**Background**

Teaching labs, small workshops and field stations need modest vacuum for filtering, degassing small samples and drawing gas samples. Now and then they need low-pressure air for inflation. Central vacuum lines are rarely at hand, and oil-sealed pumps are heavy and contaminate the air. We want a small electric bench pump that one person can carry, plug in and use without training.

**Goals**

- Reach at least −60 kPa gauge at a closed inlet, at sea level.
- Deliver air at up to 0.8 bar gauge from a second port.
- Move at least 5 L/min with both ports open. The user can turn the flow down while it runs.
- Show the vacuum on the unit, from 0 to −100 kPa.
- Add no oil to the air.
- Run for 30 minutes at a time in rooms at 5 to 40 °C.
- Wear parts last 500 running hours and can be changed with hand tools.

**Constraints**

- Bench unit no larger than 180 × 100 × 95 mm, measured over everything that projects, with the supply unplugged.
- No more than 1 kg with all accessories.
- Powered from a North American two-blade wall outlet. Nothing above 24 V DC may enter the bench unit.
- Both ports take soft hose of 5 mm bore and 8 mm outside diameter.
- The air may carry water vapour. Solvents, acids, oil mist, flammable gas and liquid are excluded.
- 3,000 units a year.
- The maker is a small-instrument firm with machining, sheet-metal and assembly shops. It has regular suppliers for plastics, rubber, castings, finishing, electronics and catalogue components.

---

**What the air asks for**

At sea level, −60 kPa gauge is about 41 kPa absolute, so the pump needs a compression ratio of at least 101/41 = 2.5 before losses. One stage can do that. A second stage would add a head and two more valves for depth nobody has asked for.

"No oil" rules out an oil-sealed vane pump. A dry piston would work, but its ring slides in the air path and sheds dust. I choose a diaphragm, where nothing slides in the gas.

The fold of the diaphragm runs from 7 to 15 mm radius. At the mean radius of 11 mm the working area is π × 11² = 380 mm². A throw of 2.2 mm gives a 4.4 mm stroke and 1.67 cm³ a turn. At 4,500 rpm that sweeps 7.5 L/min, which leaves a third for valve losses before flow drops to 5.

Dead volume sets the vacuum. The chamber roof follows the fold and clears the retainer by 0.45 mm at the top of the stroke, and the valve pockets slope with the open flaps. I estimate 0.43 cm³ left over, a ratio of (1.67 + 0.43)/0.43 = 4.9. The rubber gives under vacuum, so I count on 4.2, or 240 mbar absolute, and about 300 mbar with losses.

At 1 bar the diaphragm pushes with 380 mm² × 0.1 MPa = 38 N. At −70 kPa it pulls with 27 N. Suction and delivery alternate 75 times a second, so the rod must drive both ways.

**Getting motor and gauge under one lid**

From the bottom of the crankcase to the top of the head, without mounting ears, the pump measures 67.6 mm. At the 95 mm limit, take off 16.5 mm for the knob, 3 mm for the lid and 7 mm for feet and floor. That leaves 68.5 mm, less than 1 mm for mounts. So the pump lies on its side, with its head toward the back wall.

The gauge then sets the height. With its stem, connector and tee it reaches 55.5 mm below the lid's top face, 5.5 mm short of the floor. Over the 37.5 mm motor, with feet and floor, it would need 55.5 + 37.5 + 7 = 100 mm before any knob, so it stands beyond the motor's end. The knob sits beside it, and the two ports are over the motor side of the panel.

A mains supply inside the box would break the 24 V rule, and an iron transformer of this rating weighs near 0.5 kg, which would also break the mass limit. I buy a 12 V, 2 A wall adapter. At 1 bar the pump draws about 12 W, or 1 A, so the adapter has twice that.

**Drive and balance**

The motor is a bought brushed 12 V type. A brass eccentric on its shaft carries a 6800 ball bearing, and the bearing sits in a glass-filled nylon rod. The rod runs 9 mm from the motor's face on the motor's own bushes. The bending stress in the 3.175 mm shaft, taken right at the face, is 38 × 9/3.14 = 109 MPa at 1 bar, and about 218 MPa at the 2 bar of a shut outlet. Hardened steel of 1,000 MPa strength endures some 400 MPa of reversed bending, so it carries both. An outboard bearing would relieve the bushes but needs a second aligned seat in the crankcase.

Rod, bearing ring and head parts make an estimated 26 g·mm of imbalance. At 471 rad/s that is 5.8 N, about twice the pump's weight. The counterweight offsets about 23 g·mm along the stroke, leaving 0.7 N. Across the stroke it over-corrects, since the rod's head hardly moves that way. Four rubber grommets take up the remainder. Brass sleeves inside them stop the screws from squeezing the rubber by more than 0.5 mm.

**Rubber that bends, and rubber that seals**

A flat 8 mm fold would stretch to √(8² + 2.2²) = 8.30 mm at each end of the stroke, nearly 4%. I mould the fold as an arch with 8.47 mm of arc, so it bends instead. It arches toward the chamber, the way vacuum draws it; under pressure a crowned disc supports it. The diaphragm is EPDM, which suits air and water vapour. Its rim is squeezed from 2 to 1.5 mm.

An aluminium retainer, in one piece with its M4 stud, clamps the middle. A separate screw through a washer would open a leak path into the chamber. Both flaps are cut in one 1.5 mm EPDM sheet, which is also the head gasket. Ridges 0.4 mm high squeeze it round each valve.

**Reading and setting**

The gauge is a bought 40 mm unit, teed into the suction line. A bent steel clamp draws its bezel onto the lid. The tee must point at its hoses, but a screwed joint stops wherever it comes tight. So a brass connector is tightened on the stem first, and the tee is aimed and pressed on after.

For flow control, a series resistor dropping 6 V at 1 A would burn 6 W in the box. A small board pulses the motor instead, set by a potentiometer with an off switch.

**How the pieces are made**

At 3,000 a year the two box halves justify injection moulds in ABS, with 1° draft. Crankcase, rod, disc, valve plate and head cover are moulded in glass-filled nylon for stiffness. The crankcase cover is plain nylon because its hooks must bend. The tee is moulded PP and the dust caps soft TPE.

Barbs, connector, eccentric, retainer, knob and knob core are mostly round, so they are turned from bar. The diaphragm is compression moulded and the valve sheet die cut. The gauge clamp is laser cut and bent. The speed board is etched and its parts are soldered on.

Motor, gauge, potentiometer, bearing, adapter, check valve, inserts and fasteners are bought.

**Putting it together**

Bearing and eccentric go into the rod, and the eccentric is pushed home on the motor shaft. Disc, diaphragm and retainer follow, then valve plate, sheet and head cover. Off-centre pegs let the head go together one way only. The closed pump drops onto four bosses in the base. The lid is built up separately. Its hoses and leads are long enough to lay it behind the box for service.

**Check against the brief**

- Vacuum, −60 kPa: about −70 kPa expected; to be tested.
- Pressure, 0.8 bar: designed for 1 bar; to be tested.
- Use without training: missed, since the user must know never to shut the outlet, and to vent the line if the pump won't restart; it needs the relief valve and the cure for restarting described below.
- Flow, 5 L/min: 7.5 L/min swept; delivered flow to be tested.
- Flow turned down while running: met, by the knob.
- Vacuum shown, 0 to −100 kPa: met, by the gauge's range.
- No oil: met; no lubricant lies in the gas path.
- 30-minute runs at 5 to 40 °C: air enters under the motor and leaves high in the lid's back wall; motor temperature to be tested.
- Wear parts, 500 hours: that is 135 million strokes. I estimate 1,000 hours; to be tested. Changing them with hand tools: met; screws hold lid, pump and head, and the retainer unscrews but needs fresh threadlocker, as do the screws of motor and eccentric. The motor's leads are soldered, so a bare spare would need a soldering iron. Spare motors therefore come with a red and a black lead already soldered on, and with two lever splices no more than 10 mm high. The old leads are cut, stripped and joined to the new ones colour to colour. The splices are taped down on the motor, where 65 − 52.3 = 12.7 mm is free under the lid.
- Size: met, 160.5 × 90.6 × 84.5 mm over socket and knob.
- Mass: met, 835 g with accessories.
- Wall outlet and 24 V limit: met, with 12 V in the box.
- Hose: met; the barbs are 6.3 mm over their crests for the 5 mm bore.
- Water vapour: missed by one part; the air touches EPDM, silicone, nylon, PP and brass, which suit it. The exception is the retainer, drawn in bare aluminium that condensate can pit; anodising must be added to its drawing.
- Volume: the processes suit 3,000 a year; not costed.

Some weak spots stay open. Starting against 1 bar can take 38 × 2.2 = 84 N·mm, while 10 W at full speed is only 21 N·mm, so the pump may not restart until the line is vented. Before release it needs either a bleed that vents the line at each stop, or a motor and adapter that can start against 84 N·mm. There is no relief valve. With the outlet shut I estimate near 2 bar, since pressure pushes the fold away from the roof and adds dead volume. That is above what I designed for, and a hose or the thing being inflated could burst, so until this is cured the outlet must stay open. Before release the pressure line must get a relief valve that stays shut at 0.8 bar and passes the pump's whole flow by 1 bar; it will take room in the box and some of the 165 g left under the mass limit. A seat and spring that open fully within that 0.2 bar have to be worked out and tried, and so has the valve's branch off the pressure hose. The model still lacks this valve. The motor's bushes carry the whole rod load, and their wear needs a life test. Liquid must be caught in a trap bottle ahead of the inlet.

design.py (build123d, millimetres) builds the pieces and their assembly, and ends with product, the parts list, where each made piece names the folder of its shop programs. Its other words: bodies: what moves as one, the first standing still; joins: how the copies of a body hold; joints: a tree, each at 0 in the pose drawn; after: joints that move first; holds_by: the pair that keeps a setting, or hand, or load; loops: pins that close a linkage; cables: drawn only; order: each copy with the way it comes from, and how far; show: about six seconds of the product at work; along: threaded on before the wire is fixed; beside: lies by the product; flexes: a piece that bends as the hinge; bends: pressed aside as the other moves; in_place: wound, tied or threaded where it sits; limbs: a latch, tab or flap that bends as part of its piece; yearly: how many are made in a year; spec: the ratings, loads, sizes and flows of such a product; turn: leaves its place by turning; harnesses: wires and cables with their ends, holds and runs, cut to length. Part 1 of 2:

FILE: design.py
"""Benchtop 12 V diaphragm vacuum and air pump with gauge and speed knob."""
from math import asin, copysign, degrees, radians, tan

from build123d import *


# Box
BOX_L, BOX_W, BOX_R = 158, 90, 5.5
FOOT_H, BASE_H, LID_H = 4, 41, 23
WALL, LID_WALL, LEDGE = 3, 3.5, 0.3
DRAFT, FINE_DRAFT, LEAD_IN, GATE_D = 1, 0.6, 0.3, 2.6
SEAM_Z = FOOT_H + BASE_H
TOP_Z = SEAM_Z + LID_H
UNDER_LID = TOP_Z - WALL
SIGNS = [(-1, -1), (1, -1), (1, 1), (-1, 1)]
POST_X, POST_Y = 74, 40
POSTS = [(i * POST_X, j * POST_Y) for i, j in SIGNS]
FOOT_D, FEET = 20, [(i * 64.5, j * 34.5) for i, j in SIGNS]
WELL_D, WELL_FLOOR = 7.2, 4.5
GROOVE_H, TONGUE_H, GASKET_H = 3, 1.6, 2
SOCKET_Y, SOCKET_Z = -12, 34  # in the far end wall
VENT_W, VENT_PITCH, FLOOR_VENTS, FLOOR_VENT_L = 2.5, 6, 10, 28  # air enters under the motor
LID_VENTS, LID_VENT_L, LID_VENT_Z = 18, 12, 12  # and leaves high in the lid's back wall

# Panel
INLET, OUTLET, GAUGE, KNOB = (-18, 28), (-18, -28), (49, 15), (51, -29.5)
M3_HOLE, M8_HOLE, POT_HOLE, GAUGE_HOLE = 3.4, 8.2, 7.2, 42
BARB_AF, BARB_HEX, BARB_BORE = 12, 3, 4
BARB_ROOT, BARB_CREST, BARB_PITCH, BARB_L = 5.7, 6.3, 3.2, 12
BARB_THREAD, BARB_SHANK, RELIEF_D, RELIEF_W = 8, 10, 6.6, 2  # M8 x 1
BARB_FOOT = TOP_Z - BARB_SHANK - BARB_L
THREAD_LEAD, HEX_CHAMFER = 0.7, [(5.8, 0), (7.2, 0.8)]  # radius and depth
CAP_D, CAP_L, CAP_BORE = 8.2, 16, 6
CAPS = [(-49.5, 8.5, 198), (-44.5, -37.5, 212)]  # mouth and heading
KNOB_D, SKIRT_D, KNOB_H, KNOB_GAP, KNOB_OFF = 12.6, 15, 16, 0.5, -40
SKIRT_H, FLARE_H, KNOB_EDGE = 2.5, 7, 0.5
MARK_X, MARK_L, MARK_DEPTH = 4, 2, 0.15
RECESS_D, RECESS_H, CORE_D, CORE_H, CORE_FIT = 13, 3, 9, 5.5, 0.09
SPLINE_D, SPLINE_H, SPLINE_L, SPLINE_FIT = 6, 0.3, 8.5, 0.04  # the core grips only the springy end of the slotted shaft
SPLINE_Z = WALL + KNOB_GAP + RECESS_H
BEZEL_D, BEZEL_BORE, BEZEL_H, DIAL_D, DIAL_Z = 46, 37.5, 5.5, 38.5, 0.5
ZERO_ANGLE, SWEEP, DIAL_SCREWS = -45, 270, [(-3.7, -9.5), (3.7, -9.5)]
GAUGE_D, GAUGE_DEPTH, STEM_SQUARE, STEM_THREAD, STUD_Y, STUD_L = 41, 20, 6, 11, 14, 9
CLAMP_T, CLAMP_W, CLAMP_SPAN, CLAMP_H, CLAMP_HOLE = 2, 34, 48, 20, 16.5
STEM_D, STEM_END = 10, TOP_Z - GAUGE_DEPTH - STEM_SQUARE - STEM_THREAD  # M10 x 1

# Gauge connector, its origin on the seat for the stem's end, and the tee on its tail
NUT_AF, NUT_DEPTH, NUT_FLOOR, NUT_RELIEF_D, NUT_RELIEF_W = 14, 10, 3, 10.2, 3
SEAL_BORE, SEAL_CORD, SEAL_GAP, SEAL_SEAT_D = 4, 1.5, 1.15, 7.2  # both O-rings are squeezed 23 %
TAIL_D, TAIL_FIT, TAIL_L, TAIL_BORE, KNURL_L, GLAND_Z, GLAND_W = 6.5, 0.1, 9, 2, 5, -10, 2
TEE_D, TEE_H, TEE_PORT, TEE_REACH, TEE_ANGLE, TEE_FORK = 10.6, 15.5, -11.5, 20, 135, 90

# Speed board, its origin on the potentiometer's axis and its parts facing down
BOARD_L, BOARD_W, BOARD_T, BOARD_MID = 38, 28, 1.6, (-3, -3.5)
POT_H, POT_STANDOFF, POT_TRAVEL, LUG_Y, LUG_D, LUG_H = 12, 1, 300, -6, 1.8, 1.5
POT_PINS, SWITCH_PINS = [(-2.5, 6), (0, 6), (2.5, 6)], [(2.5, -4), (-2.5, -4)]

# Pump, X along the motor and Z toward the head; it lies on its +Y side
PUMP_X, PUMP_Y, PUMP_Z = -45, -4.5, 33.5
THROW, HEAD, CASE_WALL = 2.2, 40, 2.5
CASE_END, CASE_FOOT, DECK, DECK_T, MOTOR_FACE = -13.5, -23, 27, 5, 9
MOTOR_D, MOTOR_L, MOTOR_PCD, TAG_Y = 35.8, 57, 25, 14
FLUX_RING_D, FLUX_RING_BACK, FLUX_RING_L = 37.5, 3, 34
SHAFT_D, SHAFT_L, SHAFT_FLAT, FLAT_L = 3.175, 20, 1.2, 6
HEAD_SCREWS = [(i * 16, j * 16) for i, j in SIGNS]
KEY = (11.5, -17.3)  # off-centre pegs let the head go together one way only
EAR_X, TAIL_EAR_X, EAR_T, EAR_END, GROMMET_LIP = 36, -23, 3, 4, 1.5  # the centre of mass lies at x = 25
EAR_NEAR, EAR_FAR = 11, 31
EARS = [(TAIL_EAR_X, -14), (TAIL_EAR_X, 14), (EAR_X, -24), (EAR_X, 24)]
EAR_Y, EAR_SLOT, SLEEVE_D, SLEEVE_L = 18.4, 6, 4, 5.5  # the screws clamp the sleeves, which limit the grommets' squeeze
EAR_ROOT = EAR_T + 2 * (EAR_X - CASE_END) * tan(radians(FINE_DRAFT))
CASE_W = 2 * EAR_Y + EAR_ROOT
CRANK_ROOM = (CASE_WALL - CASE_W / 2, EAR_Y - EAR_T / 2 - 0.2), (CASE_FOOT + CASE_WALL, DECK - DECK_T)  # its mouth, in Y and Z
BOSS_Z = PUMP_Z - EAR_Y - SLEEVE_L / 2
GROMMET_H = EAR_T + 2 * GROMMET_LIP
MOUNTS = [(PUMP_X + x, PUMP_Y + z) for x, z in EARS]
HOOK_L, HOOK_W, HOOK_PLAY, CATCH_H, COVER_T = 7.5, 6, 0.2, 0.8, 2
HOOK_X = CASE_W / 2 + CATCH_H + HOOK_PLAY
JOURNAL_D, BEARING_D, BEARING_W = 10, 19, 5  # bearing 6800-2Z C3: the two fits take 5 to 12 um of its 8 to 23
JOURNAL_FIT, SHAFT_PLAY, STOP_BORE = 0.004, 0.02, 2.6  # journal k5
SHOULDER_D, SHOULDER_L, WEIGHT_R, WEIGHT_L, WEIGHT_T = 11.5, 3, 8, 5.2, 6.5
WEIGHT_X = -BEARING_W / 2 - SHOULDER_L
SHAFT_STOP = MOTOR_FACE - SHAFT_L - WEIGHT_X  # pushed home on the shaft's tip, the eccentric centres the rod under the head
ROD_L, ROD_W, ROD_D, ROD_SEAT, ROD_COLLAR = 21, 7, 9, BEARING_D - 0.05, 1
EYE_R, FOLD_R, CHAMBER_R, BEAD_R, RIM_R, RIM_SEAT_R = 3.6, 7, 15, 16.2, 17.7, 18.3
DIAPHRAGM_T, SQUEEZED_T, BEAD_H, BEAD_GROOVE, FOLD, FOLD_T = 2, 1.5, 1, 0.8, 1.2, 1
FOLD_ROOT = 0.8  # the fold's underside runs out into the thick middle and rim
DISC_R, DISC_RIM, CROWN = 12.5, -0.5, 0.75
RETAINER_T, RETAINER_ROUND, SPIGOT_D, STUD_D, STUD_THREAD, STUD_NECK, STUD_RELIEF = 1.5, 1, 6, 4, 8, 3.1, 1.5
DRIVE_AF, DRIVE_DEPTH = 2.5, 2
ROD_HEAD = DECK + (DIAPHRAGM_T - SQUEEZED_T) / 2  # disc and retainer bite equally into the rubber at mid stroke
SPIGOT_L = ROD_HEAD + SQUEEZED_T - ROD_L
ROOF = ROD_HEAD - DECK + SQUEEZED_T + RETAINER_T + THROW + 0.45
PLATE_T, SEAT_D, SHEET_D, SHEET_T, LAND_W, LAND_H, HEAD_T = 8, 24, 28, 1.5, 1.2, 0.4, 3
HEAD_Z = DECK + PLATE_T + SHEET_T
PORT_Y, PORT_D, FLAP_ROOT, SEAT_X, EXIT_X, FLAP_W, LIFT = 5, 3, -6, 1, 4.5, 5, 1
SLIT_W, FLAP_ROUND, FLAP_OPEN, PEG_D, PEGS = FLAP_W + 2, 0.4, 5.5, 2, [(10.5, 0), (-9.8, -4), (-9.8, 4)]
NOZZLE_D, NOZZLE_BORE, NOZZLE_L, NOZZLE_Y = 6.5, 3.6, 12, 6.25  # for 5 x 8 hose
NOZZLES = [(SEAT_X, -NOZZLE_Y, 4.4), (EXIT_X, NOZZLE_Y, 3.4)]  # suction and pressure: port, side and height; the tied one lies lower

# Adapter, X along its case and Y toward the blades
ADAPTER_L, ADAPTER_W, ADAPTER_FACE, ADAPTER_BACK = 74, 42, 9, -21.5
BLADE_X, BLADE_ROOT, BLADE_PITCH = 22.7, 15, 12.7  # NEMA 1-15
RELIEF_AT, RELIEF_L = Pos(-ADAPTER_L / 2 + 1, 2.5) * Rot(Z=165) * Rot(Y=90), 14
PLUG_L, CORD_D = 30, 3

# Hose and its check valve
HOSE_D, GRIP, TIE_BACK = 8, 10, 6
VALVE_D, VALVE_TIP, VALVE_Z = 16, 19, 19


def slope(length, angle=DRAFT):
    return length * tan(radians(angle))


def turned(*points):
    """A body of revolution about Z from its half section (r, z)."""
    with BuildPart() as p:
        with BuildSketch(Plane.XZ):
            Polygon(*points, align=None)
        revolve(axis=Axis.Z)
    return p.part


def ring(outer, bore, z0, z1):
    return turned((bore / 2, z0), (outer / 2, z0), (outer / 2, z1), (bore / 2, z1))


def peg(d, z0, z1, draft=FINE_DRAFT):
    """A boss or cored hole, d across at z0, that narrows toward z1."""
    return turned((0, z0), (d / 2, z0), (d / 2 - slope(abs(z1 - z0), draft), z1), (0, z1))


def drafted(sketch, amount, angle=DRAFT):
    """The sketch extruded along its normal, its sides leaning in by the draft angle."""
    plane = Plane(sketch.face())
    with BuildPart() as p:
        extrude(sketch, amount=amount)
        draft(p.faces().filter_by(plane, reverse=True), plane, angle if amount > 0 else -angle)
    return p.part


def patch(across, up):
    """A rectangle between these limits."""
    return Face(Wire.make_polygon([(across[i], up[j]) for i, j in ((0, 0), (1, 0), (1, 1), (0, 1))]))


def room(inset):
    """The outline that runs inset from the box's sides and inside its corner posts."""
    with BuildSketch() as s:
        Rectangle(BOX_L - 2 * inset, BOX_W - 2 * inset)
        with GridLocations(2 * POST_X + 10, 2 * POST_Y + 10, 2, 2):
            RectangleRounded(14 + 2 * inset, 14 + 2 * inset, 2 + inset, mode=Mode.SUBTRACT)
        corners = [v for v in s.vertices() if abs(v.X) > BOX_L / 2 - inset - 0.01 or abs(v.Y) > BOX_W / 2 - inset - 0.01]
        fillet(corners, 4.5 - inset)
    return s.sketch


def seal_band(width):
    return room((LID_WALL - width) / 2) - room((LID_WALL + width) / 2)


def make_base(drilled=True):
    floor = WALL - BASE_H
    with BuildPart() as p:
        with BuildSketch(mode=Mode.PRIVATE) as rim:
            RectangleRounded(BOX_L + 2 * LEDGE, BOX_W + 2 * LEDGE, BOX_R + LEDGE)
        add(drafted(rim.sketch, -BASE_H))
        fillet(p.edges().group_by(Axis.Z)[0], 0.6)
        add(drafted(room(WALL), floor), mode=Mode.SUBTRACT)
        extrude(seal_band(1.1), amount=TONGUE_H)
        with Locations(*POSTS):  # insert holes, and posts cored from below
            add(ring(4, 0, -7, 0), mode=Mode.SUBTRACT)
            add(peg(6, -BASE_H, -9), mode=Mode.SUBTRACT)
        with Locations(*MOUNTS):  # pump bosses
            add(peg(8.5, floor, BOSS_Z - SEAM_Z))
            add(ring(4, 0, floor - 1, BOSS_Z - SEAM_Z), mode=Mode.SUBTRACT)
        with BuildSketch(Plane.XY.offset(-BASE_H)):  # vents under the motor
            with Locations((0, PUMP_Y)), GridLocations(VENT_PITCH, 0, FLOOR_VENTS, 1):
                SlotOverall(FLOOR_VENT_L, VENT_W, rotation=90)
        extrude(amount=WALL, taper=DRAFT, mode=Mode.SUBTRACT)
        if drilled:
            with Locations(Pos(Z=-SEAM_Z) * SOCKET):
                Cylinder(M8_HOLE / 2, 3 * WALL, mode=Mode.SUBTRACT)
    return p.part


def lid_room():
    return drafted(room(LID_WALL), LID_H - WALL)


def make_lid():
    with BuildPart() as p:
        with BuildSketch():
            RectangleRounded(BOX_L, BOX_W, BOX_R)
        extrude(amount=LID_H, taper=DRAFT)
        fillet(p.edges().group_by(Axis.Z)[-1], 0.4)
        add(lid_room(), mode=Mode.SUBTRACT)
        extrude(seal_band(1.5), amount=GROOVE_H, mode=Mode.SUBTRACT)
        with Locations(*POSTS):
            add(peg(WELL_D, LID_H, WELL_FLOOR), mode=Mode.SUBTRACT)
            add(peg(3.5, WELL_FLOOR, 0), mode=Mode.SUBTRACT)
        add(ring(4, GATE_D, LID_H - 0.2, LID_H), mode=Mode.SUBTRACT)  # dimple round the gate
        for xy, d in (INLET, M8_HOLE), (OUTLET, M8_HOLE), (KNOB, POT_HOLE), (GAUGE, GAUGE_HOLE):
            with Locations(xy):
                add(peg(d, LID_H, LID_H - WALL), mode=Mode.SUBTRACT)
        with Locations(KNOB), Locations((0, LUG_Y)):  # for the potentiometer's lug
            add(peg(LUG_D + 0.2, LID_H - WALL, LID_H - WALL + LUG_H + 0.2), mode=Mode.SUBTRACT)
        with BuildSketch(Plane.XZ.offset(-BOX_W / 2)):  # vents
            with Locations((0, LID_VENT_Z)), GridLocations(VENT_PITCH, 0, LID_VENTS, 1):
                SlotOverall(LID_VENT_L, VENT_W, rotation=90)
        extrude(amount=LID_WALL + 1, taper=DRAFT, mode=Mode.SUBTRACT)
    return p.part


def make_lid_gasket():
    with BuildPart() as p:
        extrude(seal_band(1.4), amount=-GASKET_H)
    return p.part


def barb_teeth():
    """Three barbs for 5 x 8 hose, as (radius, distance from the tip)."""
    teeth = [(BARB_ROOT / 2, 0)]
    for k in (1, 2, 3):
        teeth += [(BARB_CREST / 2, k * BARB_PITCH - 0.4), (BARB_ROOT / 2, k * BARB_PITCH)]
    return teeth + [(BARB_ROOT / 2, BARB_L)]


def make_barb():
    with BuildPart() as p:
        with BuildSketch():
            RegularPolygon(BARB_AF / 2, 6, major_radius=False)
        extrude(amount=BARB_HEX)
        add(turned(*[(r, BARB_HEX - depth) for r, depth in HEX_CHAMFER], (BARB_AF, BARB_HEX)), mode=Mode.SUBTRACT)
        shank = [(BARB_THREAD / 2 - THREAD_LEAD, -BARB_SHANK), (BARB_THREAD / 2, THREAD_LEAD - BARB_SHANK),
                 (BARB_THREAD / 2, -RELIEF_W), (RELIEF_D / 2, -RELIEF_W), (RELIEF_D / 2, 0)]
        lower = [(r, s - BARB_SHANK - BARB_L) for r, s in barb_teeth()]
        upper = [(r, BARB_HEX + BARB_L - s) for r, s in reversed(barb_teeth())]
        add(turned((0, -BARB_SHANK - BARB_L), *lower, *shank, *upper, (0, BARB_HEX + BARB_L)))
        Hole(BARB_BORE / 2)
    return p.part


def make_dust_cap():
    wall = (CAP_D - CAP_BORE) / 2
    with BuildPart() as p:
        add(peg(CAP_D, 0, CAP_L))
        fillet(p.edges().sort_by(Axis.Z)[-1], 3.5)
        add(peg(CAP_BORE, 0, CAP_L - wall), mode=Mode.SUBTRACT)
        fillet(p.edges(Select.LAST).sort_by(Axis.Z)[-1], 3.5 - wall)
    return p.part


def make_knob():
    r, skirt = KNOB_D / 2, SKIRT_D / 2
    with BuildPart() as p:
        with BuildSketch(Plane.XZ):
            with BuildLine():
                Polyline((r, FLARE_H), (r, KNOB_H - KNOB_EDGE), (r - KNOB_EDGE, KNOB_H), (0, KNOB_H), (0, 0), (skirt, 0), (skirt, SKIRT_H))
                TangentArc((r, FLARE_H), (skirt, SKIRT_H), tangent=(0, -1))
            make_face()
        revolve(axis=Axis.Z)  # the grip above the flare is knurled
        add(ring(RECESS_D, 0, 0, RECESS_H), mode=Mode.SUBTRACT)
        add(ring(CORE_D, 0, 0, RECESS_H + SPLINE_L), mode=Mode.SUBTRACT)
        with Locations((MARK_X, 0, KNOB_H + 0.5 - MARK_DEPTH)):  # index mark
            Cylinder(0.5, MARK_L, rotation=(0, 90, 0), mode=Mode.SUBTRACT)
            with GridLocations(MARK_L, 0, 2, 1):
                Sphere(0.5, rotation=(0, 90, 0), mode=Mode.SUBTRACT)
    return p.part


def splines(d):
    """The outline of an 18-tooth potentiometer shaft."""
    return [tuple(Vector(d / 2 - SPLINE_H * (k % 2), 0).rotate(Axis.Z, 10 * k))[:2] for k in range(36)]


def make_knob_core():  # knurled outside, splined inside
    with BuildPart() as p:
        add(ring(CORE_D + CORE_FIT, 0, 0, CORE_H))
        chamfer(p.edges().sort_by(Axis.Z)[-1], LEAD_IN)
        with BuildSketch():
            Polygon(*splines(SPLINE_D - SPLINE_FIT), align=None)
        extrude(amount=CORE_H, mode=Mode.SUBTRACT)
    return p.part


def make_gauge_clamp():
    with BuildPart() as p:
        with BuildSketch(Plane.YZ) as s:
            Rectangle(CLAMP_SPAN, CLAMP_H, align=(Align.CENTER, Align.MIN))
            fillet(s.vertices().group_by(Axis.Y)[0], 2 * CLAMP_T)
            with Locations((0, CLAMP_T + CLAMP_H)):
                RectangleRounded(CLAMP_SPAN - 2 * CLAMP_T, 2 * CLAMP_H, CLAMP_T, mode=Mode.SUBTRACT)
        extrude(amount=CLAMP_W / 2, both=True)
        Hole(CLAMP_HOLE / 2)
        with GridLocations(0, 2 * STUD_Y, 1, 2):
            Hole(M3_HOLE / 2)
    return p.part


def nozzle(root, tip):
    """A hose nozzle along X with a waist behind its barb."""
    r, waist = NOZZLE_D / 2, BARB_ROOT / 2
    return Rot(Y=90) * turned((0, root), (r, root), (r, tip - 9), (waist, tip - 8), (waist, tip - 4.2), (r, tip - 4), (r - 0.55, tip), (0, tip))


def nozzle_bore(end, tip):
    return Rot(Y=90) * peg(NOZZLE_BORE, tip, end)


def make_gauge_connector():  # screwed tight against the stem's end, over an O-ring; its tail is knurled
    knurl, tip = -NUT_FLOOR - KNURL_L, -NUT_FLOOR - TAIL_L
    with BuildPart() as p:
        with BuildSketch(Plane.XY.offset(-NUT_FLOOR)):
            RegularPolygon(NUT_AF / 2, 6, major_radius=False)
        extrude(amount=NUT_FLOOR + NUT_DEPTH)
        add(ring(TAIL_D + TAIL_FIT, 0, knurl, -NUT_FLOOR))
        add(ring(TAIL_D - TAIL_FIT, 0, tip, knurl))
        chamfer(p.edges().sort_by(Axis.Z)[0], LEAD_IN)
        add(ring(NUT_AF, TAIL_D - 2 * SEAL_GAP, GLAND_Z - GLAND_W / 2, GLAND_Z + GLAND_W / 2), mode=Mode.SUBTRACT)
        for d, z in (STEM_D, NUT_DEPTH), (NUT_RELIEF_D, NUT_RELIEF_W), (SEAL_SEAT_D, -SEAL_GAP), (TAIL_BORE, tip):
            add(ring(d, 0, 0, z), mode=Mode.SUBTRACT)
    return p.part


def tee_socket():
    """The socket as it is moulded, with a lead-in for the O-ring."""
    r, floor = TAIL_D / 2 - 0.1, TEE_PORT - 2
    return turned((0, 0), (r + 0.6, 0), (r, -1.2), (r + slope(floor, FINE_DRAFT), floor), (0, floor))


def make_gauge_tee(reamed=True):  # aimed at its hoses and pressed on once the connector is tight
    with BuildPart() as p:
        for end in 0, -TEE_H:
            add(peg(TEE_D, TEE_PORT, end))
        with Locations(*TEE_LEGS):
            add(nozzle(0, TEE_REACH))
            add(nozzle_bore(0, TEE_REACH), mode=Mode.SUBTRACT)
        add(tee_socket(), mode=Mode.SUBTRACT)
        if reamed:
            add(ring(TAIL_D, 0, -TAIL_L - 0.5, 0), mode=Mode.SUBTRACT)
    return p.part


def from_parting(across, up, x):
    """A block between these limits in Y and Z, which tapers from the crankcase's open end to x."""
    return drafted(Plane.YZ.offset(CASE_END) * patch(across, up), x - CASE_END, FINE_DRAFT)


def crank_room():
    return from_parting(*CRANK_ROOM, MOTOR_FACE - CASE_WALL)


def deck_opening():
    """Room for the support disc, with a rounded edge under the fold; the case breathes through it toward the motor."""
    r = DISC_R + 1.2
    with BuildPart() as p:
        with BuildSketch(Plane.XZ) as s:
            Polygon((0, DECK + 1), (BEAD_R, DECK + 1), (BEAD_R, DECK), (r + 0.2, DECK), (r, DECK - DECK_T - 0.5), (0, DECK - DECK_T - 0.5), align=None)
            fillet(s.vertices().sort_by_distance((r, DECK))[0], 1.5)
        revolve(axis=Axis.Z)
    return p.part


def make_crankcase():
    r, mouth, under, over = EAR_SLOT / 2, EAR_SLOT / 2 + slope(5), DECK - DECK_T, DECK + DECK_T
    flanks, plate = (-CASE_W / 2, CASE_W / 2), (CASE_W / 2 - EAR_ROOT, CASE_W / 2)
    with BuildPart() as p:
        for z in CASE_FOOT, under + 1:  # gussets of the long ears
            add(from_parting(flanks, (z, z + 3), EAR_X))
        split(bisect_by=Plane((EAR_X - 5, EAR_Y, 0), z_dir=(-1, 1, 0)))
        for up in (-EAR_FAR, -EAR_NEAR), (EAR_NEAR, EAR_FAR):  # long ears beside the motor
            add(from_parting(plate, up, EAR_X + EAR_END))
        for x, z in EARS[:2]:
            add(from_parting((EAR_Y - 1.6, EAR_Y + 1.6), (z - 6.5, z + 6.5), x - EAR_END))
        add(from_parting(flanks, (CASE_FOOT, over), MOTOR_FACE))
        for x in -HEAD / 2, HEAD / 2:  # deck
            add(from_parting(flanks, (under, over), x))
        with BuildSketch(Plane.XY.offset(DECK)):
            Rectangle(HEAD + 2, HEAD + 2)
        extrude(amount=DECK_T, mode=Mode.SUBTRACT)
        add([crank_room(), deck_opening()], mode=Mode.SUBTRACT)
        add(ring(2 * RIM_SEAT_R, 2 * BEAD_R - 0.2, DECK - BEAD_GROOVE, DECK), mode=Mode.SUBTRACT)
        with Locations(*HEAD_SCREWS):  # for the inserts
            add(ring(4, 0, under, DECK), mode=Mode.SUBTRACT)
        with Locations(KEY):
            add(peg(PEG_D, DECK, DECK + PEG_D))
        with BuildSketch(Plane.YZ):  # motor pilot and screws
            Circle(6.55)
            with GridLocations(MOTOR_PCD, 0, 2, 1):
                Circle(M3_HOLE / 2)
        extrude(amount=MOTOR_FACE, mode=Mode.SUBTRACT)
        for x, z in EARS:  # forks for the grommets
            way = 1 if x > 0 else -1
            with BuildSketch(Plane.XZ.offset(-EAR_Y)), Locations((x, z)):
                Circle(r)
                Polygon((0, -way * r), (5 * way, -way * mouth), (5 * way, way * mouth), (0, way * r), align=None)
            extrude(amount=EAR_T, both=True, mode=Mode.SUBTRACT)
        for y in flanks:  # catches for the cover
            add(from_parting((y - CATCH_H, y + CATCH_H), (-HOOK_W / 2, HOOK_W / 2), CASE_END + HOOK_L - 0.1))
    return p.part


def make_crank_cover():  # X and Y lie along the pump's Y and Z
    with BuildPart() as p:
        with BuildSketch():
            add(patch((-CASE_W / 2, CRANK_ROOM[0][1] - HOOK_PLAY), (CASE_FOOT, DECK - DECK_T - HOOK_PLAY)))
            Rectangle(2 * HOOK_X + 2.8, HOOK_W + 6)
            with GridLocations(2 * HOOK_X - 2, 0, 2, 1):  # the mould reaches the barbs through these windows
                Rectangle(2, HOOK_W + 1, mode=Mode.SUBTRACT)
        extrude(amount=-COVER_T)
        with BuildSketch():  # locating lip
            offset(patch(*CRANK_ROOM), -HOOK_PLAY)
            offset(patch(*CRANK_ROOM), -HOOK_PLAY - 1.2, mode=Mode.SUBTRACT)
        extrude(amount=1.5)
        with BuildPart(mode=Mode.PRIVATE) as hook:
            with BuildSketch(Plane.XZ):
                Polygon((1.4, 0), (1, HOOK_L + 2.4), (0.2, HOOK_L + 2.4), (-CATCH_H, HOOK_L + 0.4), (-CATCH_H, HOOK_L),
                        (-slope(HOOK_L), HOOK_L), (0, 0), align=None)
            extrude(amount=HOOK_W / 2, both=True)
            draft(hook.faces().filter_by(Plane.XZ), Plane.XY, DRAFT)
        with PolarLocations(HOOK_X, 2):
            add(hook.part)
    return p.part


def make_eccentric():  # Z is the journal's axis, and the motor shaft lies at x = -THROW
    with BuildPart() as p:
        with BuildSketch(), Locations((-THROW - WEIGHT_L / 2, 0)):  # hub and counterweight
            SlotCenterToCenter(WEIGHT_L, 2 * WEIGHT_R)
        extrude(amount=-WEIGHT_T)
        add(ring(SHOULDER_D, 0, 0, SHOULDER_L))
        add(ring(JOURNAL_D + JOURNAL_FIT, 0, SHOULDER_L, SHOULDER_L + BEARING_W))
        chamfer(p.edges().sort_by(Axis.Z)[-1], LEAD_IN)
        with Locations((-THROW, 0)):
            Hole(STOP_BORE / 2)
            add(ring(SHAFT_D + SHAFT_PLAY, 0, SHAFT_STOP, SHOULDER_L + BEARING_W), mode=Mode.SUBTRACT)
        with BuildSketch(Plane.XZ), Locations((-THROW, -WEIGHT_T / 2)):  # M3 for the set screw
            Circle(1.5)
        extrude(amount=-WEIGHT_R, mode=Mode.SUBTRACT)
    return p.part


def make_rod(seat=ROD_SEAT, staked=True):  # its collar is hot-staked into a lip over the bearing
    r, half = BEARING_D / 2, ROD_W / 2
    lip = [(seat / 2, BEARING_W / 2), (r - 1, BEARING_W / 2), (r - 1, half)]
    collar = [(seat / 2, half + ROD_COLLAR), (r + 0.8, half + ROD_COLLAR), (r + 0.85, half)]
    shoulder = [(x, -z) for x, z in reversed(lip)]
    with BuildPart() as p:
        add(turned(*(lip if staked else collar), (r + 2.4, half), (r + 2.5, 0), (r + 2.4, -half), *shoulder), rotation=(0, 90, 0))
        add(ring(ROD_D, 0, r + 1, ROD_L))
        add(ring(STUD_D + 1, 0, r + 2.5, ROD_L), mode=Mode.SUBTRACT)
    return p.part


def make_support_disc():  # the rod's mushroom head; its crown carries the fold under pressure
    r, hub, crown = SPIGOT_D / 2, ROD_L - ROD_HEAD, FOLD_R - FOLD_ROOT
    with BuildPart() as p:
        with BuildSketch(Plane.XZ) as s:
            with BuildLine():
                Polyline((crown, 0), (r + 0.05, 0), (r + 0.12, hub), (ROD_D / 2, hub), (ROD_D / 2 + 0.6, -2.6), (DISC_R - 0.1, -2), (DISC_R, DISC_RIM))
                ThreePointArc((DISC_R, DISC_RIM), ((DISC_R + crown) / 2, CROWN), (crown, 0))
            make_face()
            fillet(s.vertices().sort_by(Axis.X)[-1], 0.8)
        revolve(axis=Axis.Z)
    return p.part


def make_diaphragm():  # the slack fold arches toward the chamber, the way that vacuum draws it
    middle, crest, inner, outer = (FOLD_R + CHAMBER_R) / 2, DIAPHRAGM_T + FOLD, (FOLD_R - FOLD_ROOT, 0), (CHAMBER_R + FOLD_ROOT, 0)
    with BuildPart() as p:
        with BuildSketch(Plane.XZ):
            with BuildLine():
                Polyline((FOLD_R, DIAPHRAGM_T), (EYE_R, DIAPHRAGM_T), (EYE_R, 0), inner)
                ThreePointArc(inner, (middle, crest - FOLD_T), outer)
                Polyline(outer, (BEAD_R, 0), (BEAD_R, -BEAD_H), (RIM_R, -BEAD_H), (RIM_R, DIAPHRAGM_T), (CHAMBER_R, DIAPHRAGM_T))
                ThreePointArc((CHAMBER_R, DIAPHRAGM_T), (middle, crest), (FOLD_R, DIAPHRAGM_T))
            make_face()
        revolve(axis=Axis.Z)
    return p.part


def make_retainer():  # one piece with its M4 stud, so no hole leaves the chamber; the spigot seats on the rod's insert
    with BuildPart() as p:
        add(ring(2 * FOLD_R, 0, 0, RETAINER_T))
        fillet(p.edges().sort_by(Axis.Z)[0], RETAINER_ROUND)
        add(ring(SPIGOT_D, 0, -SPIGOT_L, 0))
        add(ring(STUD_D, 0, -SPIGOT_L - STUD_THREAD, -SPIGOT_L))
        chamfer(p.edges().sort_by(Axis.Z)[0], (STUD_D - STUD_NECK) / 2)
        add(ring(SPIGOT_D, STUD_NECK, -SPIGOT_L - STUD_RELIEF, -SPIGOT_L), mode=Mode.SUBTRACT)
        with BuildSketch(Plane.XY.offset(RETAINER_T)):  # blind socket for a hex key
            RegularPolygon(DRIVE_AF / 2, 6, major_radius=False)
        extrude(amount=-DRIVE_DEPTH, mode=Mode.SUBTRACT)
        add(ring(DRIVE_AF, 0, RETAINER_T - DRIVE_DEPTH - 0.3, RETAINER_T - DRIVE_DEPTH), mode=Mode.SUBTRACT)
    return p.part


def tongue(y, tip=EXIT_X + 2, width=SLIT_W):
    """The outline of a flap, of the slit round it, or of the pocket into which it lifts."""
    with BuildSketch() as s:
        with Locations((FLAP_ROOT, y)):
            Rectangle(tip - FLAP_ROOT, width, align=(Align.MIN, Align.CENTER))
        fillet(s.vertices().group_by(Axis.X)[-1], FLAP_ROUND * width)
    return s.sketch


def pocket(y):
    """The room into which a flap lifts; its floor follows the open flap, for little dead volume."""
    with BuildPart() as p:
        extrude(tongue(y), amount=LIFT)
        split(bisect_by=Plane((FLAP_ROOT, 0, 0.2)).rotated((0, -FLAP_OPEN, 0)), keep=Keep.BOTTOM)
    return p.part


def land(y):
    """The sealing ridge round a pocket; it is narrow so that the squeezed sheet does not bow the cover."""
    with BuildSketch() as s:
        add(tongue(y))
        offset(amount=LAND_W)
        add(tongue(y), mode=Mode.SUBTRACT)
    return s.sketch


def chamber():
    """The seat for the diaphragm's rim, and the roof that follows fold and retainer at the top of the stroke."""
    rim, crest = (CHAMBER_R + 0.6, SQUEEZED_T), (FOLD_R + 1, DIAPHRAGM_T + THROW + 0.5)
    with BuildPart() as p:
        with BuildSketch(Plane.XZ):
            with BuildLine():
                Polyline(crest, (FOLD_R + 0.5, ROOF), (0, ROOF), (0, 0), (RIM_SEAT_R, 0), (RIM_SEAT_R - 0.1, SQUEEZED_T), rim)
                SagittaArc(crest, rim, 0.9)
            make_face()
        revolve(axis=Axis.Z)
    return p.part


def make_valve_plate():
    top = PLATE_T + SHEET_T
    with BuildPart() as p:
        with BuildSketch():
            RectangleRounded(HEAD, HEAD, 1.5)
        extrude(amount=top, taper=FINE_DRAFT)
        with BuildSketch(Plane.XY.offset(top), mode=Mode.PRIVATE) as moat:  # cored between the rim and the valve seats
            Rectangle(HEAD - 4.5, HEAD - 4.5)
            with Locations(*HEAD_SCREWS):
                Circle(3.6, mode=Mode.SUBTRACT)
            with Locations(KEY):
                Circle(2.6, mode=Mode.SUBTRACT)
        add(drafted(moat.sketch, 4 - top), mode=Mode.SUBTRACT)
        add(turned((0, 4), (BEAD_R, 4), (SEAT_D / 2 + 0.1, 6), (SEAT_D / 2, PLATE_T), (0, PLATE_T)))
        add(chamber(), mode=Mode.SUBTRACT)
        add(Pos(Z=PLATE_T) * Rot(X=180) * pocket(PORT_Y), mode=Mode.SUBTRACT)
        extrude(Pos(Z=PLATE_T) * land(-PORT_Y), amount=LAND_H)
        with Locations((EXIT_X, -PORT_Y), (SEAT_X, PORT_Y)):
            add(peg(PORT_D, PLATE_T, 0), mode=Mode.SUBTRACT)
        with Locations(*PEGS):  # pegs locate the valve sheet
            add(peg(PEG_D, PLATE_T, top - 0.1))
        with Locations(KEY):
            add(peg(PEG_D + 0.35, top, 0), mode=Mode.SUBTRACT)
        with Locations(*HEAD_SCREWS):
            add(peg(3.5, top, 0), mode=Mode.SUBTRACT)
    return p.part


def make_valve_sheet():  # head gasket with the two flaps
    with BuildPart() as p:
        with BuildSketch():
            Circle(SHEET_D / 2)
            for width, mode in (SLIT_W, Mode.SUBTRACT), (FLAP_W, Mode.ADD):
                add([tongue(y, SEAT_X + width / 2, width) for y in (-PORT_Y, PORT_Y)], mode=mode)
            with Locations(*PEGS):
                Circle(PEG_D / 2, mode=Mode.SUBTRACT)
        extrude(amount=SHEET_T)
    return p.part


def make_head_cover():
    with BuildPart() as p:
        with BuildSketch():
            RectangleRounded(HEAD, HEAD, 1.5)
        extrude(amount=HEAD_T)
        with BuildSketch(Plane.XY.offset(HEAD_T)):  # ribs
            with GridLocations(10.5, 0, 3, 1):
                Rectangle(1.8, HEAD - 2)
        extrude(amount=3.5, taper=DRAFT)
        for x, y, z in NOZZLES:
            with BuildSketch(Plane.YZ.offset(HEAD / 2)) as s:  # duct behind the nozzle
                with Locations((y, HEAD_T - 1)):
                    Trapezoid(7.6, z + 4.7 - HEAD_T, 90 - DRAFT, align=(Align.CENTER, Align.MIN))
                fillet(s.vertices().group_by(Axis.Y)[-1], 3.4)
            extrude(amount=x - 2 - CASE_WALL - HEAD / 2)
            with Locations((0, y, z)):
                add(nozzle(HEAD / 2, HEAD / 2 + NOZZLE_L))
                add(nozzle_bore(x - 1, HEAD / 2 + NOZZLE_L), mode=Mode.SUBTRACT)
            with Locations((x, copysign(PORT_Y, y))):
                add(peg(PORT_D, 0, z + 0.5), mode=Mode.SUBTRACT)
        add(pocket(PORT_Y), mode=Mode.SUBTRACT)
        extrude(land(PORT_Y), amount=-LAND_H)
        with Locations(KEY):
            add(peg(PEG_D, 0, -PEG_D))
        with Locations(*HEAD_SCREWS):
            Hole(M3_HOLE / 2)
    return p.part


def make_speed_board():
    with BuildPart() as p:
        with BuildSketch():
            with Locations(BOARD_MID):
                Rectangle(BOARD_L, BOARD_W)
            with Locations(*POT_PINS, *SWITCH_PINS):
                Circle(0.55, mode=Mode.SUBTRACT)
        extrude(amount=BOARD_T)
    return p.part


# Bought units
def make_gauge_case():
    with BuildPart() as p:
        add(ring(BEZEL_D, 0, 0, BEZEL_H))
        fillet(p.edges().sort_by(Axis.Z)[-1], 2)
        add(ring(GAUGE_D, 0, -GAUGE_DEPTH, 0))
        add(turned((0, 0), (DIAL_D / 2, 0), (DIAL_D / 2, BEZEL_H - 0.8), (BEZEL_BORE / 2 - 0.4, BEZEL_H - 0.8),
                   (BEZEL_BORE / 2, BEZEL_H), (0, BEZEL_H)), mode=Mode.SUBTRACT)
        with Locations(*[(x, y, DIAL_Z) for x, y in DIAL_SCREWS]):
            add(make_pan_screw(1.6, 2, 3.4, 0.9))
        add(ring(1.3, 0, -5, 0), mode=Mode.SUBTRACT)
        with GridLocations(0, 2 * STUD_Y, 1, 2):  # M3 clamp studs
            add(ring(3, 0, -GAUGE_DEPTH - STUD_L, -GAUGE_DEPTH))
    return p.part


def make_gauge_dial():
    with BuildPart() as p:
        with BuildSketch():
            Circle(DIAL_D / 2)
            with Locations((0, 0), *DIAL_SCREWS):
                Circle(0.8, mode=Mode.SUBTRACT)
            for count, length, width in (21, 1.4, 0.25), (11, 2.2, 0.3), (6, 3, 0.6):  # printed ticks
                with PolarLocations(16.5 - length / 2, count, ZERO_ANGLE, SWEEP, endpoint=True):
                    Rectangle(length, width, mode=Mode.SUBTRACT)
        extrude(amount=DIAL_Z)
        with PolarLocations(14, 1, ZERO_ANGLE - 3.3):  # rest pin
            add(ring(0.9, 0, DIAL_Z, DIAL_Z + 1.8))
    return p.part


def make_gauge_pointer():
    with BuildPart() as p:
        with BuildSketch(Plane.XY.offset(DIAL_Z + 1.2)):
            Polygon((15, 0.3), (-3, 0.8), (-7.5, 1.7), (-7.5, -1.7), (-3, -0.8), (15, -0.3), align=None)
            Circle(2.5)
        extrude(amount=0.4)
        add(turned((0, -5), (0.6, -5), (0.6, DIAL_Z + 1.6), (1.4, DIAL_Z + 1.6), (1, DIAL_Z + 2.3), (0, DIAL_Z + 2.3)))
    return p.part


def make_gauge_stem():  # M10 x 1
    with BuildPart() as p:
        Box(11, 11, STEM_SQUARE, align=(Align.CENTER, Align.CENTER, Align.MAX))
        add(ring(10, 3, -STEM_SQUARE - STEM_THREAD, -STEM_SQUARE))
    return p.part


def make_motor():
    with BuildPart() as p:
        add(ring(MOTOR_D, 0, -MOTOR_L, 0))
        fillet(p.edges().filter_by(GeomType.CIRCLE), 1)
        add(ring(FLUX_RING_D, 0, -FLUX_RING_BACK - FLUX_RING_L, -FLUX_RING_BACK))
        add(ring(13, 0, -MOTOR_L - 3, 3))
        add(ring(SHAFT_D + 0.05, 0, -20, 3), mode=Mode.SUBTRACT)
        with GridLocations(0, MOTOR_PCD, 1, 2):
            add(ring(3, 0, -5, 0), mode=Mode.SUBTRACT)
        with Locations((0, 0, -MOTOR_L - 2.5)), GridLocations(2 * TAG_Y, 0, 2, 1):
            Box(0.5, 3, 5)
    return p.part


def make_motor_shaft():
    with BuildPart() as p:
        add(ring(SHAFT_D, 0, -20, SHAFT_L))
        with Locations((SHAFT_FLAT + 1, 0, SHAFT_L)):
            Box(2, 4, 2 * FLAT_L, mode=Mode.SUBTRACT)
    return p.part


def make_potentiometer():  # M7 x 0.75 bush and a locating lug; it stands off the board on its pins' shoulders
    with BuildPart() as p:
        with Locations((0, -1)):
            Box(10, 12, POT_H - POT_STANDOFF, align=(Align.CENTER, Align.CENTER, Align.MAX))
        add(ring(7, 6.1, 0, 6))
        with Locations((0, LUG_Y)):
            add(ring(LUG_D, 0, 0, LUG_H))
        with Locations(*[(x, -y, -POT_H) for x, y in POT_PINS + SWITCH_PINS]):
            add(ring(1.4, 0, 0, POT_STANDOFF))
            add(ring(0.9, 0, -3, 0))
    return p.part


def make_potentiometer_shaft():  # slotted
    r, top = SPLINE_D / 2, SPLINE_Z + SPLINE_L
    with BuildPart() as p:
        add(ring(SPLINE_D, 0, 0, SPLINE_Z - 1))
        add(ring(5, 0, SPLINE_Z - 1, SPLINE_Z))
        with BuildSketch(Plane.XY.offset(SPLINE_Z)):
            Polygon(*splines(SPLINE_D), align=None)
        extrude(amount=SPLINE_L)
        add(turned((r - 0.5, top), (r + 0.5, top - 1), (r + 0.5, top)), mode=Mode.SUBTRACT)
        with Locations((0, 0, top)):
            Box(2 * SPLINE_D, 1, 2 * SPLINE_L + 1.6, mode=Mode.SUBTRACT)
    return p.part


def make_socket():  # 5.5 x 2.1, centre positive
    return turned((0, -13), (3.25, -13), (3.25, -8), (4, -8), (4, 0), (5, 0), (5, 2), (2.85, 2), (2.85, -8), (1, -8), (1, 1), (0, 1))


def strain_relief(d0, d1, length):
    with BuildPart() as p:
        Cone(d0 / 2, d1 / 2, length, align=(Align.CENTER, Align.CENTER, Align.MIN))
        for k in range(4):
            with Locations((0, 0, length - 2 - 2.3 * k)), PolarLocations(4, 2, 90 * k):
                Box(4, d0, 1.1, mode=Mode.SUBTRACT)
    return p.part


def adapter_shell(inset):
    end, face, back = ADAPTER_L / 2 - inset, ADAPTER_FACE - inset, ADAPTER_BACK + inset
    with BuildPart() as p:
        with BuildSketch() as s:
            Polygon((-end, face), (1 - end, back), (end - 1, back), (end, face), align=None)
            fillet(s.vertices().group_by(Axis.Y)[0], 15 - inset)
            fillet(s.vertices().group_by(Axis.Y)[-1], 4 - inset)
        extrude(amount=ADAPTER_W / 2 - inset, both=True)
        fillet(p.edges().filter_by(Plane.XY), 3.5 - inset)
    return p.part


def make_adapter():
    with BuildPart() as p:
        add(adapter_shell(0))
        with BuildSketch():  # grip grooves on both halves, and the seam
            with Locations((0, -18.5), (0, 18.5)), GridLocations(5.4, 0, 9, 1):
                RectangleRounded(2.8, 30, 1)
            Rectangle(ADAPTER_L + 2, 0.3)
        extrude(amount=ADAPTER_W, both=True, mode=Mode.SUBTRACT)
        add(adapter_shell(0.7))
        with BuildSketch(Plane.XZ.offset(-ADAPTER_FACE)):  # label panel
            Rectangle(ADAPTER_L - 20, ADAPTER_W - 14)
        extrude(amount=1)
        with BuildSketch(Plane.XZ.offset(-BLADE_ROOT)), Locations((BLADE_X + 0.5, 0)):  # blade carrier
            RectangleRounded(15, 23, 1.5)
        extrude(amount=BLADE_ROOT - ADAPTER_FACE + 1)
        with Locations(RELIEF_AT):
            Box(11, 11, 5)
            add(strain_relief(9.5, 6, RELIEF_L))
    return p.part


def make_adapter_blade():
    with BuildPart() as p:
        with BuildSketch() as s:
            Rectangle(6.35, 16.5, align=(Align.CENTER, Align.MIN))
            chamfer(s.vertices().group_by(Axis.Y)[-1], 1)
            with Locations((0, 12.5)):
                Circle(1.55, mode=Mode.SUBTRACT)
        extrude(amount=0.75, both=True)
    return p.part


def make_plug():
    with BuildPart() as p:
        add(ring(9, 0, 0, PLUG_L - 11))
        fillet(p.edges().filter_by(GeomType.CIRCLE), 0.6)
        with Locations((0, 0, PLUG_L - 11)):
            add(strain_relief(7.5, 5.5, 11))
    return p.part


def make_check_valve():
    half = [(1.6, VALVE_TIP), (2.6, VALVE_TIP), (3.2, VALVE_TIP - 4), (3.2, 8), (VALVE_D / 2 - 1, 8), (VALVE_D / 2, 7),
            (VALVE_D / 2, 0.6), (VALVE_D / 2 - 0.5, 0.4)]
    return turned(*half, *[(r, -z) for r, z in reversed(half)])


def make_coil_tape():  # clear tape round the check valve, then round the two turns of hose under it
    with BuildPart() as p:
        with BuildSketch(Plane.YZ):
            top = VALVE_Z + VALVE_D / 2 + 0.5
            with Locations((0, top / 2)):
                SlotOverall(top, VALVE_D + 1, rotation=90)
                SlotOverall(top - 1, VALVE_D, rotation=90, mode=Mode.SUBTRACT)
            with Locations((0, VALVE_Z)):
                Circle(VALVE_D / 2 + 0.3)
                Circle(VALVE_D / 2, mode=Mode.SUBTRACT)
        extrude(amount=7, both=True)
    return p.part


def make_cord_tie():
    with BuildPart() as p:
        with BuildSketch(Plane.YZ), Locations((0, 5.8)):
            RectangleRounded(15, 11.6, 4.5)
            RectangleRounded(13, 9.6, 3.5, mode=Mode.SUBTRACT)
        extrude(amount=0.8, both=True)
    return p.part


# Standard parts
def make_pan_screw(d, length, head_d=5.5, head_h=2.4):
    with BuildPart() as p:
        add(ring(head_d, 0, 0, head_h))
        fillet(p.edges().sort_by(Axis.Z)[-1], head_h / 2)
        add(ring(d, 0, -length, 0))
        with Locations((0, 0, head_h)), PolarLocations(0, 2, 0, 180):
            Box(head_d / 2, head_d / 8, head_h, mode=Mode.SUBTRACT)
    return p.part


def make_socket_screw(length, key, *head):
    """An M3 screw with a hexagon socket; head is its half section from the shank upward."""
    top = head[-1][1]
    with BuildPart() as p:
        add(turned((0, -length), (1.5, -length), *head, (0, top)))
        with BuildSketch(Plane.XY.offset(top)):
            RegularPolygon(key / 2, 6, major_radius=False)
        extrude(amount=-1.3, mode=Mode.SUBTRACT)
    return p.part


def make_nut(d, across_flats, height):
    with BuildPart() as p:
        with BuildSketch():
            RegularPolygon(across_flats / 2, 6, major_radius=False)
            Circle(d / 2, mode=Mode.SUBTRACT)
        extrude(amount=height)
    return p.part


def make_grommet():
    with BuildPart() as p:
        add(ring(9, SLEEVE_D, -GROMMET_H / 2, GROMMET_H / 2))
        add(ring(9, EAR_SLOT, -EAR_T / 2, EAR_T / 2), mode=Mode.SUBTRACT)
    return p.part


def make_hose_tie():
    with BuildPart() as p:
        add(ring(HOSE_D + 1.8, HOSE_D, -1.25, 1.25))
        with Locations((HOSE_D / 2 + 2, 0)):
            Box(3.6, 4.5, 4.5)
    return p.part

# Places
PUMP = Pos(PUMP_X, PUMP_Y, PUMP_Z) * Rot(X=-90)
MOTOR = PUMP * Pos(MOTOR_FACE) * Rot(Y=-90) * Rot(Z=180)
ROD = PUMP * Pos(Y=THROW) * Rot(X=degrees(asin(THROW / (ROD_HEAD + SQUEEZED_T / 2))))  # at mid stroke
ECCENTRIC = PUMP * Pos(WEIGHT_X, THROW) * Plane.YZ.location
BEARING = PUMP * Pos(-BEARING_W / 2, THROW) * Rot(Y=90)
NOZZLE_TIPS = [PUMP * Pos(HEAD / 2 + NOZZLE_L, y, HEAD_Z + z) for _, y, z in NOZZLES]
HOSE_TIES = [NOZZLE_TIPS[1] * Pos(-TIE_BACK) * Rot(Y=90) * Rot(Z=90), Pos(*OUTLET, BARB_FOOT + TIE_BACK)]
DIAL = Pos(*GAUGE, TOP_Z)
CONNECTOR = Pos(*GAUGE, STEM_END)
TEE = CONNECTOR * Pos(Z=-NUT_FLOOR) * Rot(Z=TEE_ANGLE)
TEE_LEGS = [Pos(Z=TEE_PORT) * Rot(Z=angle) for angle in (0, TEE_FORK)]
POT = Pos(*KNOB, UNDER_LID)
SOCKET = Pos(BOX_L / 2 + LEDGE - slope(SEAM_Z - SOCKET_Z), SOCKET_Y, SOCKET_Z) * Rot(Y=90 + DRAFT)
ADAPTER = Pos(5.5, -113.5, ADAPTER_W / 2) * Rot(Z=26)
PLUG = Pos(25, -79, 4.5) * Rot(Z=217) * Rot(Y=90)
COIL_TAPE = Pos(167.5, 40) * Rot(Z=19)
CHECK_VALVE = COIL_TAPE * Pos(Z=VALVE_Z) * Rot(Y=90)
HANK = Pos(-22, -88) * Rot(Z=52)

if __name__ == "__main__":
    insert, washer, m8_nut = ring(4, 3, -5, 0), ring(9, 3.2, 0, 0.8), make_nut(8, 13, 4)
    lock_nut, sleeve, hose_tie = make_nut(3, 5.5, 2.4) + ring(5, 3, 2.4, 4), ring(SLEEVE_D, 3.1, 0, SLEEVE_L), make_hose_tie()
    barb, cap, grommet, blade = make_barb(), make_dust_cap(), make_grommet(), make_adapter_blade()
    foot = ring(FOOT_D, 0, -FOOT_H, 0)
    motor_screw = make_socket_screw(6, 2, (1.5, 0), (2.85, 0), (2.6, 0.7), (1.3, 1.65))
    head_insert, o_ring = ring(4, 3, -4, 0), Torus((SEAL_BORE + SEAL_CORD) / 2, SEAL_CORD / 2)
    assembly = Compound(children=[
        Pos(Z=SEAM_Z) * make_base(),  # Base-1
        Pos(Z=SEAM_Z) * make_lid(),  # Lid-1
        Pos(Z=SEAM_Z + GROOVE_H) * make_lid_gasket(),  # Lid gasket-1
        *[Pos(*xy, SEAM_Z) * insert for xy in POSTS],  # Insert
        *[Pos(*xy, SEAM_Z + WELL_FLOOR) * make_pan_screw(3, 10, 5.6) for xy in POSTS],  # Lid screw
        *[Pos(*xy, FOOT_H) * foot for xy in FEET],  # Foot
        Pos(*INLET, TOP_Z) * Rot(Z=18) * barb,  # Barb-1
        Pos(*OUTLET, TOP_Z) * Rot(Z=50) * barb,  # Barb-2
        *[Pos(*xy, UNDER_LID - 1.6) * ring(16, 8.4, 0, 1.6) for xy in (INLET, OUTLET)],  # Barb washer
        *[Pos(*xy, UNDER_LID - 5.6) * m8_nut for xy in (INLET, OUTLET)],  # Panel nut
        *[Pos(x, y, TOP_Z + CAP_D / 2) * Rot(Z=a) * Rot(Y=90 + FINE_DRAFT) * Rot(Z=60) * cap for x, y, a in CAPS],  # Dust cap
        DIAL * make_gauge_case(),  # Gauge case-1
        DIAL * make_gauge_dial(),  # Gauge dial-1
        DIAL * Rot(Z=ZERO_ANGLE) * make_gauge_pointer(),  # Gauge pointer-1
        DIAL * Pos(Z=BEZEL_H - 2) * ring(DIAL_D, 0, 0, 1.2),  # Gauge window-1
        DIAL * Pos(Z=-GAUGE_DEPTH) * make_gauge_stem(),  # Gauge stem-1
        DIAL * Pos(Z=-WALL - CLAMP_H) * make_gauge_clamp(),  # Gauge clamp-1
        *[DIAL * Pos(0, y, -WALL - CLAMP_H) * Rot(X=180) * lock_nut for y in (-STUD_Y, STUD_Y)],  # Clamp nut
        TEE * make_gauge_tee(),  # Gauge tee-1
        CONNECTOR * make_gauge_connector(),  # Gauge connector-1
        *[CONNECTOR * Pos(Z=z) * o_ring for z in (-SEAL_GAP / 2, GLAND_Z)],  # O-ring
        POT * make_potentiometer(),  # Potentiometer-1
        POT * make_potentiometer_shaft(),  # Potentiometer shaft-1
        POT * Pos(Z=WALL) * ring(12, 7.2, 0, 0.5),  # Bush washer-1
        POT * Pos(Z=WALL + 0.5) * make_nut(7, 10, 2),  # Bush nut-1
        POT * Pos(Z=-POT_H) * Rot(X=180) * make_speed_board(),  # Speed board-1
        POT * Pos(Z=SPLINE_Z + SPLINE_L - CORE_H) * make_knob_core(),  # Knob core-1
        POT * Pos(Z=WALL + KNOB_GAP) * Rot(Z=KNOB_OFF) * make_knob(),  # Knob-1
        SOCKET * make_socket(),  # DC socket-1
        SOCKET * Pos(Z=-WALL - LEDGE - 4) * m8_nut,  # Panel nut-3
        PUMP * make_crankcase(),  # Crankcase-1
        PUMP * Plane.YZ.offset(CASE_END).location * make_crank_cover(),  # Crank cover-1
        MOTOR * make_motor(),  # Motor-1
        MOTOR * Rot(Z=180) * make_motor_shaft(),  # Motor shaft-1
        *[PUMP * Pos(MOTOR_FACE - CASE_WALL, i * MOTOR_PCD / 2) * Rot(Y=-90) * motor_screw for i in (-1, 1)],  # Motor screw
        ECCENTRIC * make_eccentric(),  # Eccentric-1
        ECCENTRIC * Pos(-THROW, SHAFT_FLAT + 6, -WEIGHT_T / 2) * Rot(X=-90) * make_socket_screw(6, 1.5, (1.5, 0)),  # Set screw-1
        BEARING * ring(12.9, JOURNAL_D, 0, BEARING_W),  # Bearing inner ring-1
        BEARING * ring(BEARING_D, 13.3, 0, BEARING_W),  # Bearing outer ring-1
        ROD * make_rod(),  # Rod-1
        ROD * Pos(Z=ROD_L) * ring(STUD_D + 1, STUD_D, -8, 0),  # Rod insert-1
        ROD * Pos(Z=ROD_HEAD) * make_support_disc(),  # Support disc-1
        PUMP * Pos(Z=DECK) * make_diaphragm(),  # Diaphragm-1
        ROD * Pos(Z=ROD_HEAD + SQUEEZED_T) * make_retainer(),  # Retainer-1
        PUMP * Pos(Z=DECK) * make_valve_plate(),  # Valve plate-1
        PUMP * Pos(Z=DECK + PLATE_T) * make_valve_sheet(),  # Valve sheet-1
        PUMP * Pos(Z=HEAD_Z) * make_head_cover(),  # Head cover-1
        *[PUMP * Pos(*xy, DECK) * head_insert for xy in HEAD_SCREWS],  # Head insert
        *[PUMP * Pos(*xy, HEAD_Z + HEAD_T) * make_pan_screw(3, 16, 5.6) for xy in HEAD_SCREWS],  # Head screw
        *[Pos(*xy, BOSS_Z) * insert for xy in MOUNTS],  # Pump insert
        *[Pos(*xy, PUMP_Z - EAR_Y) * grommet for xy in MOUNTS],  # Grommet
        *[Pos(*xy, BOSS_Z) * sleeve for xy in MOUNTS],  # Grommet sleeve
        *[Pos(*xy, BOSS_Z + SLEEVE_L) * washer for xy in MOUNTS],  # Pump washer
        *[Pos(*xy, BOSS_Z + SLEEVE_L + 0.8) * make_pan_screw(3, 12, 5.6) for xy in MOUNTS],  # Pump screw
        *[place * hose_tie for place in HOSE_TIES],  # Hose tie
        ADAPTER * make_adapter(),  # Adapter-1
        *[ADAPTER * Pos(BLADE_X, BLADE_ROOT, i * BLADE_PITCH / 2) * blade for i in (-1, 1)],  # Adapter blade
        PLUG * make_plug(),  # DC plug-1
        PLUG * ring(5.5, 2.1, -9.5, 0),  # Plug barrel-1
        HANK * make_cord_tie(),  # Cord tie-1
        CHECK_VALVE * make_check_valve(),  # Check valve-1
        COIL_TAPE * make_coil_tape(),  # Coil tape-1
    ])


def at(place, *point):
    return list((place * Pos(*point)).position)


def way(place, *direction):
    return list(Vector(at(place, *direction)) - place.position)


def copies(name, count):
    return [f"{name}-{k + 1}" for k in range(count)]


def made(name, material, finish, **more):
    return {name: {"folder": name.lower().replace(" ", "_"), "material": material, "finish": finish, **more}}


def bought(name, material, finish, grams, **more):
    return {"bought": name, "material": material, "finish": finish, "grams": grams, **more}


def thread(male, d, pitch, z0, z1, y=0):
    return {"male": male, "d": d, "pitch": pitch, "from": [0, y, z0], "to": [0, y, z1]}


def put(names, origin, travel=30):
    return {"put": [names] if isinstance(names, str) else names, "from": origin, "travel": travel}


def fitting(on, tip, out):
    """A hose's end, pushed over the nozzle that has this tip."""
    return {"on": on, "by": "fitting", "at": list(Vector(tip) - Vector(out) * GRIP), "out": out}


def hose(name, start, end, *via, **more):
    return {"name": name, "ends": {"a": start, "b": end}, "runs": [["a", *via, "b"]],
            "cables": [{"kind": "white silicone hose 8x5", "d": HOSE_D, "from": "a", "to": "b"}], **more}


UP, DOWN, RIGHT, LEFT, BACK = [0, 0, 1], [0, 0, -1], [1, 0, 0], [-1, 0, 0], [0, 1, 0]
SUCTION, PRESSURE = (list(tip.position) for tip in NOZZLE_TIPS)
GAUGE_UNIT = "panel vacuum gauge 40 mm, 0 to -0.1 MPa, rear stem M10x1"
POT_UNIT = "potentiometer 47k linear with switch 16 V 3 A, 6 mm slotted knurled shaft, locating lug"
MOTOR_UNIT = "brushed DC motor 555, 12 V 10 W, 4500 rpm, with thermal protector"  # 10 W at the shaft
ADAPTER_UNIT = "wall adapter 12 V 2 A"  # class II, with its own mains fuse and overload cut-out
PLUG_UNIT = "moulded DC plug 5.5 x 2.1"
TEE_IN, TEE_OUT = (fitting("Gauge tee-1", at(TEE * leg, TEE_REACH, 0, 0), way(TEE * leg, 1, 0, 0)) for leg in TEE_LEGS)
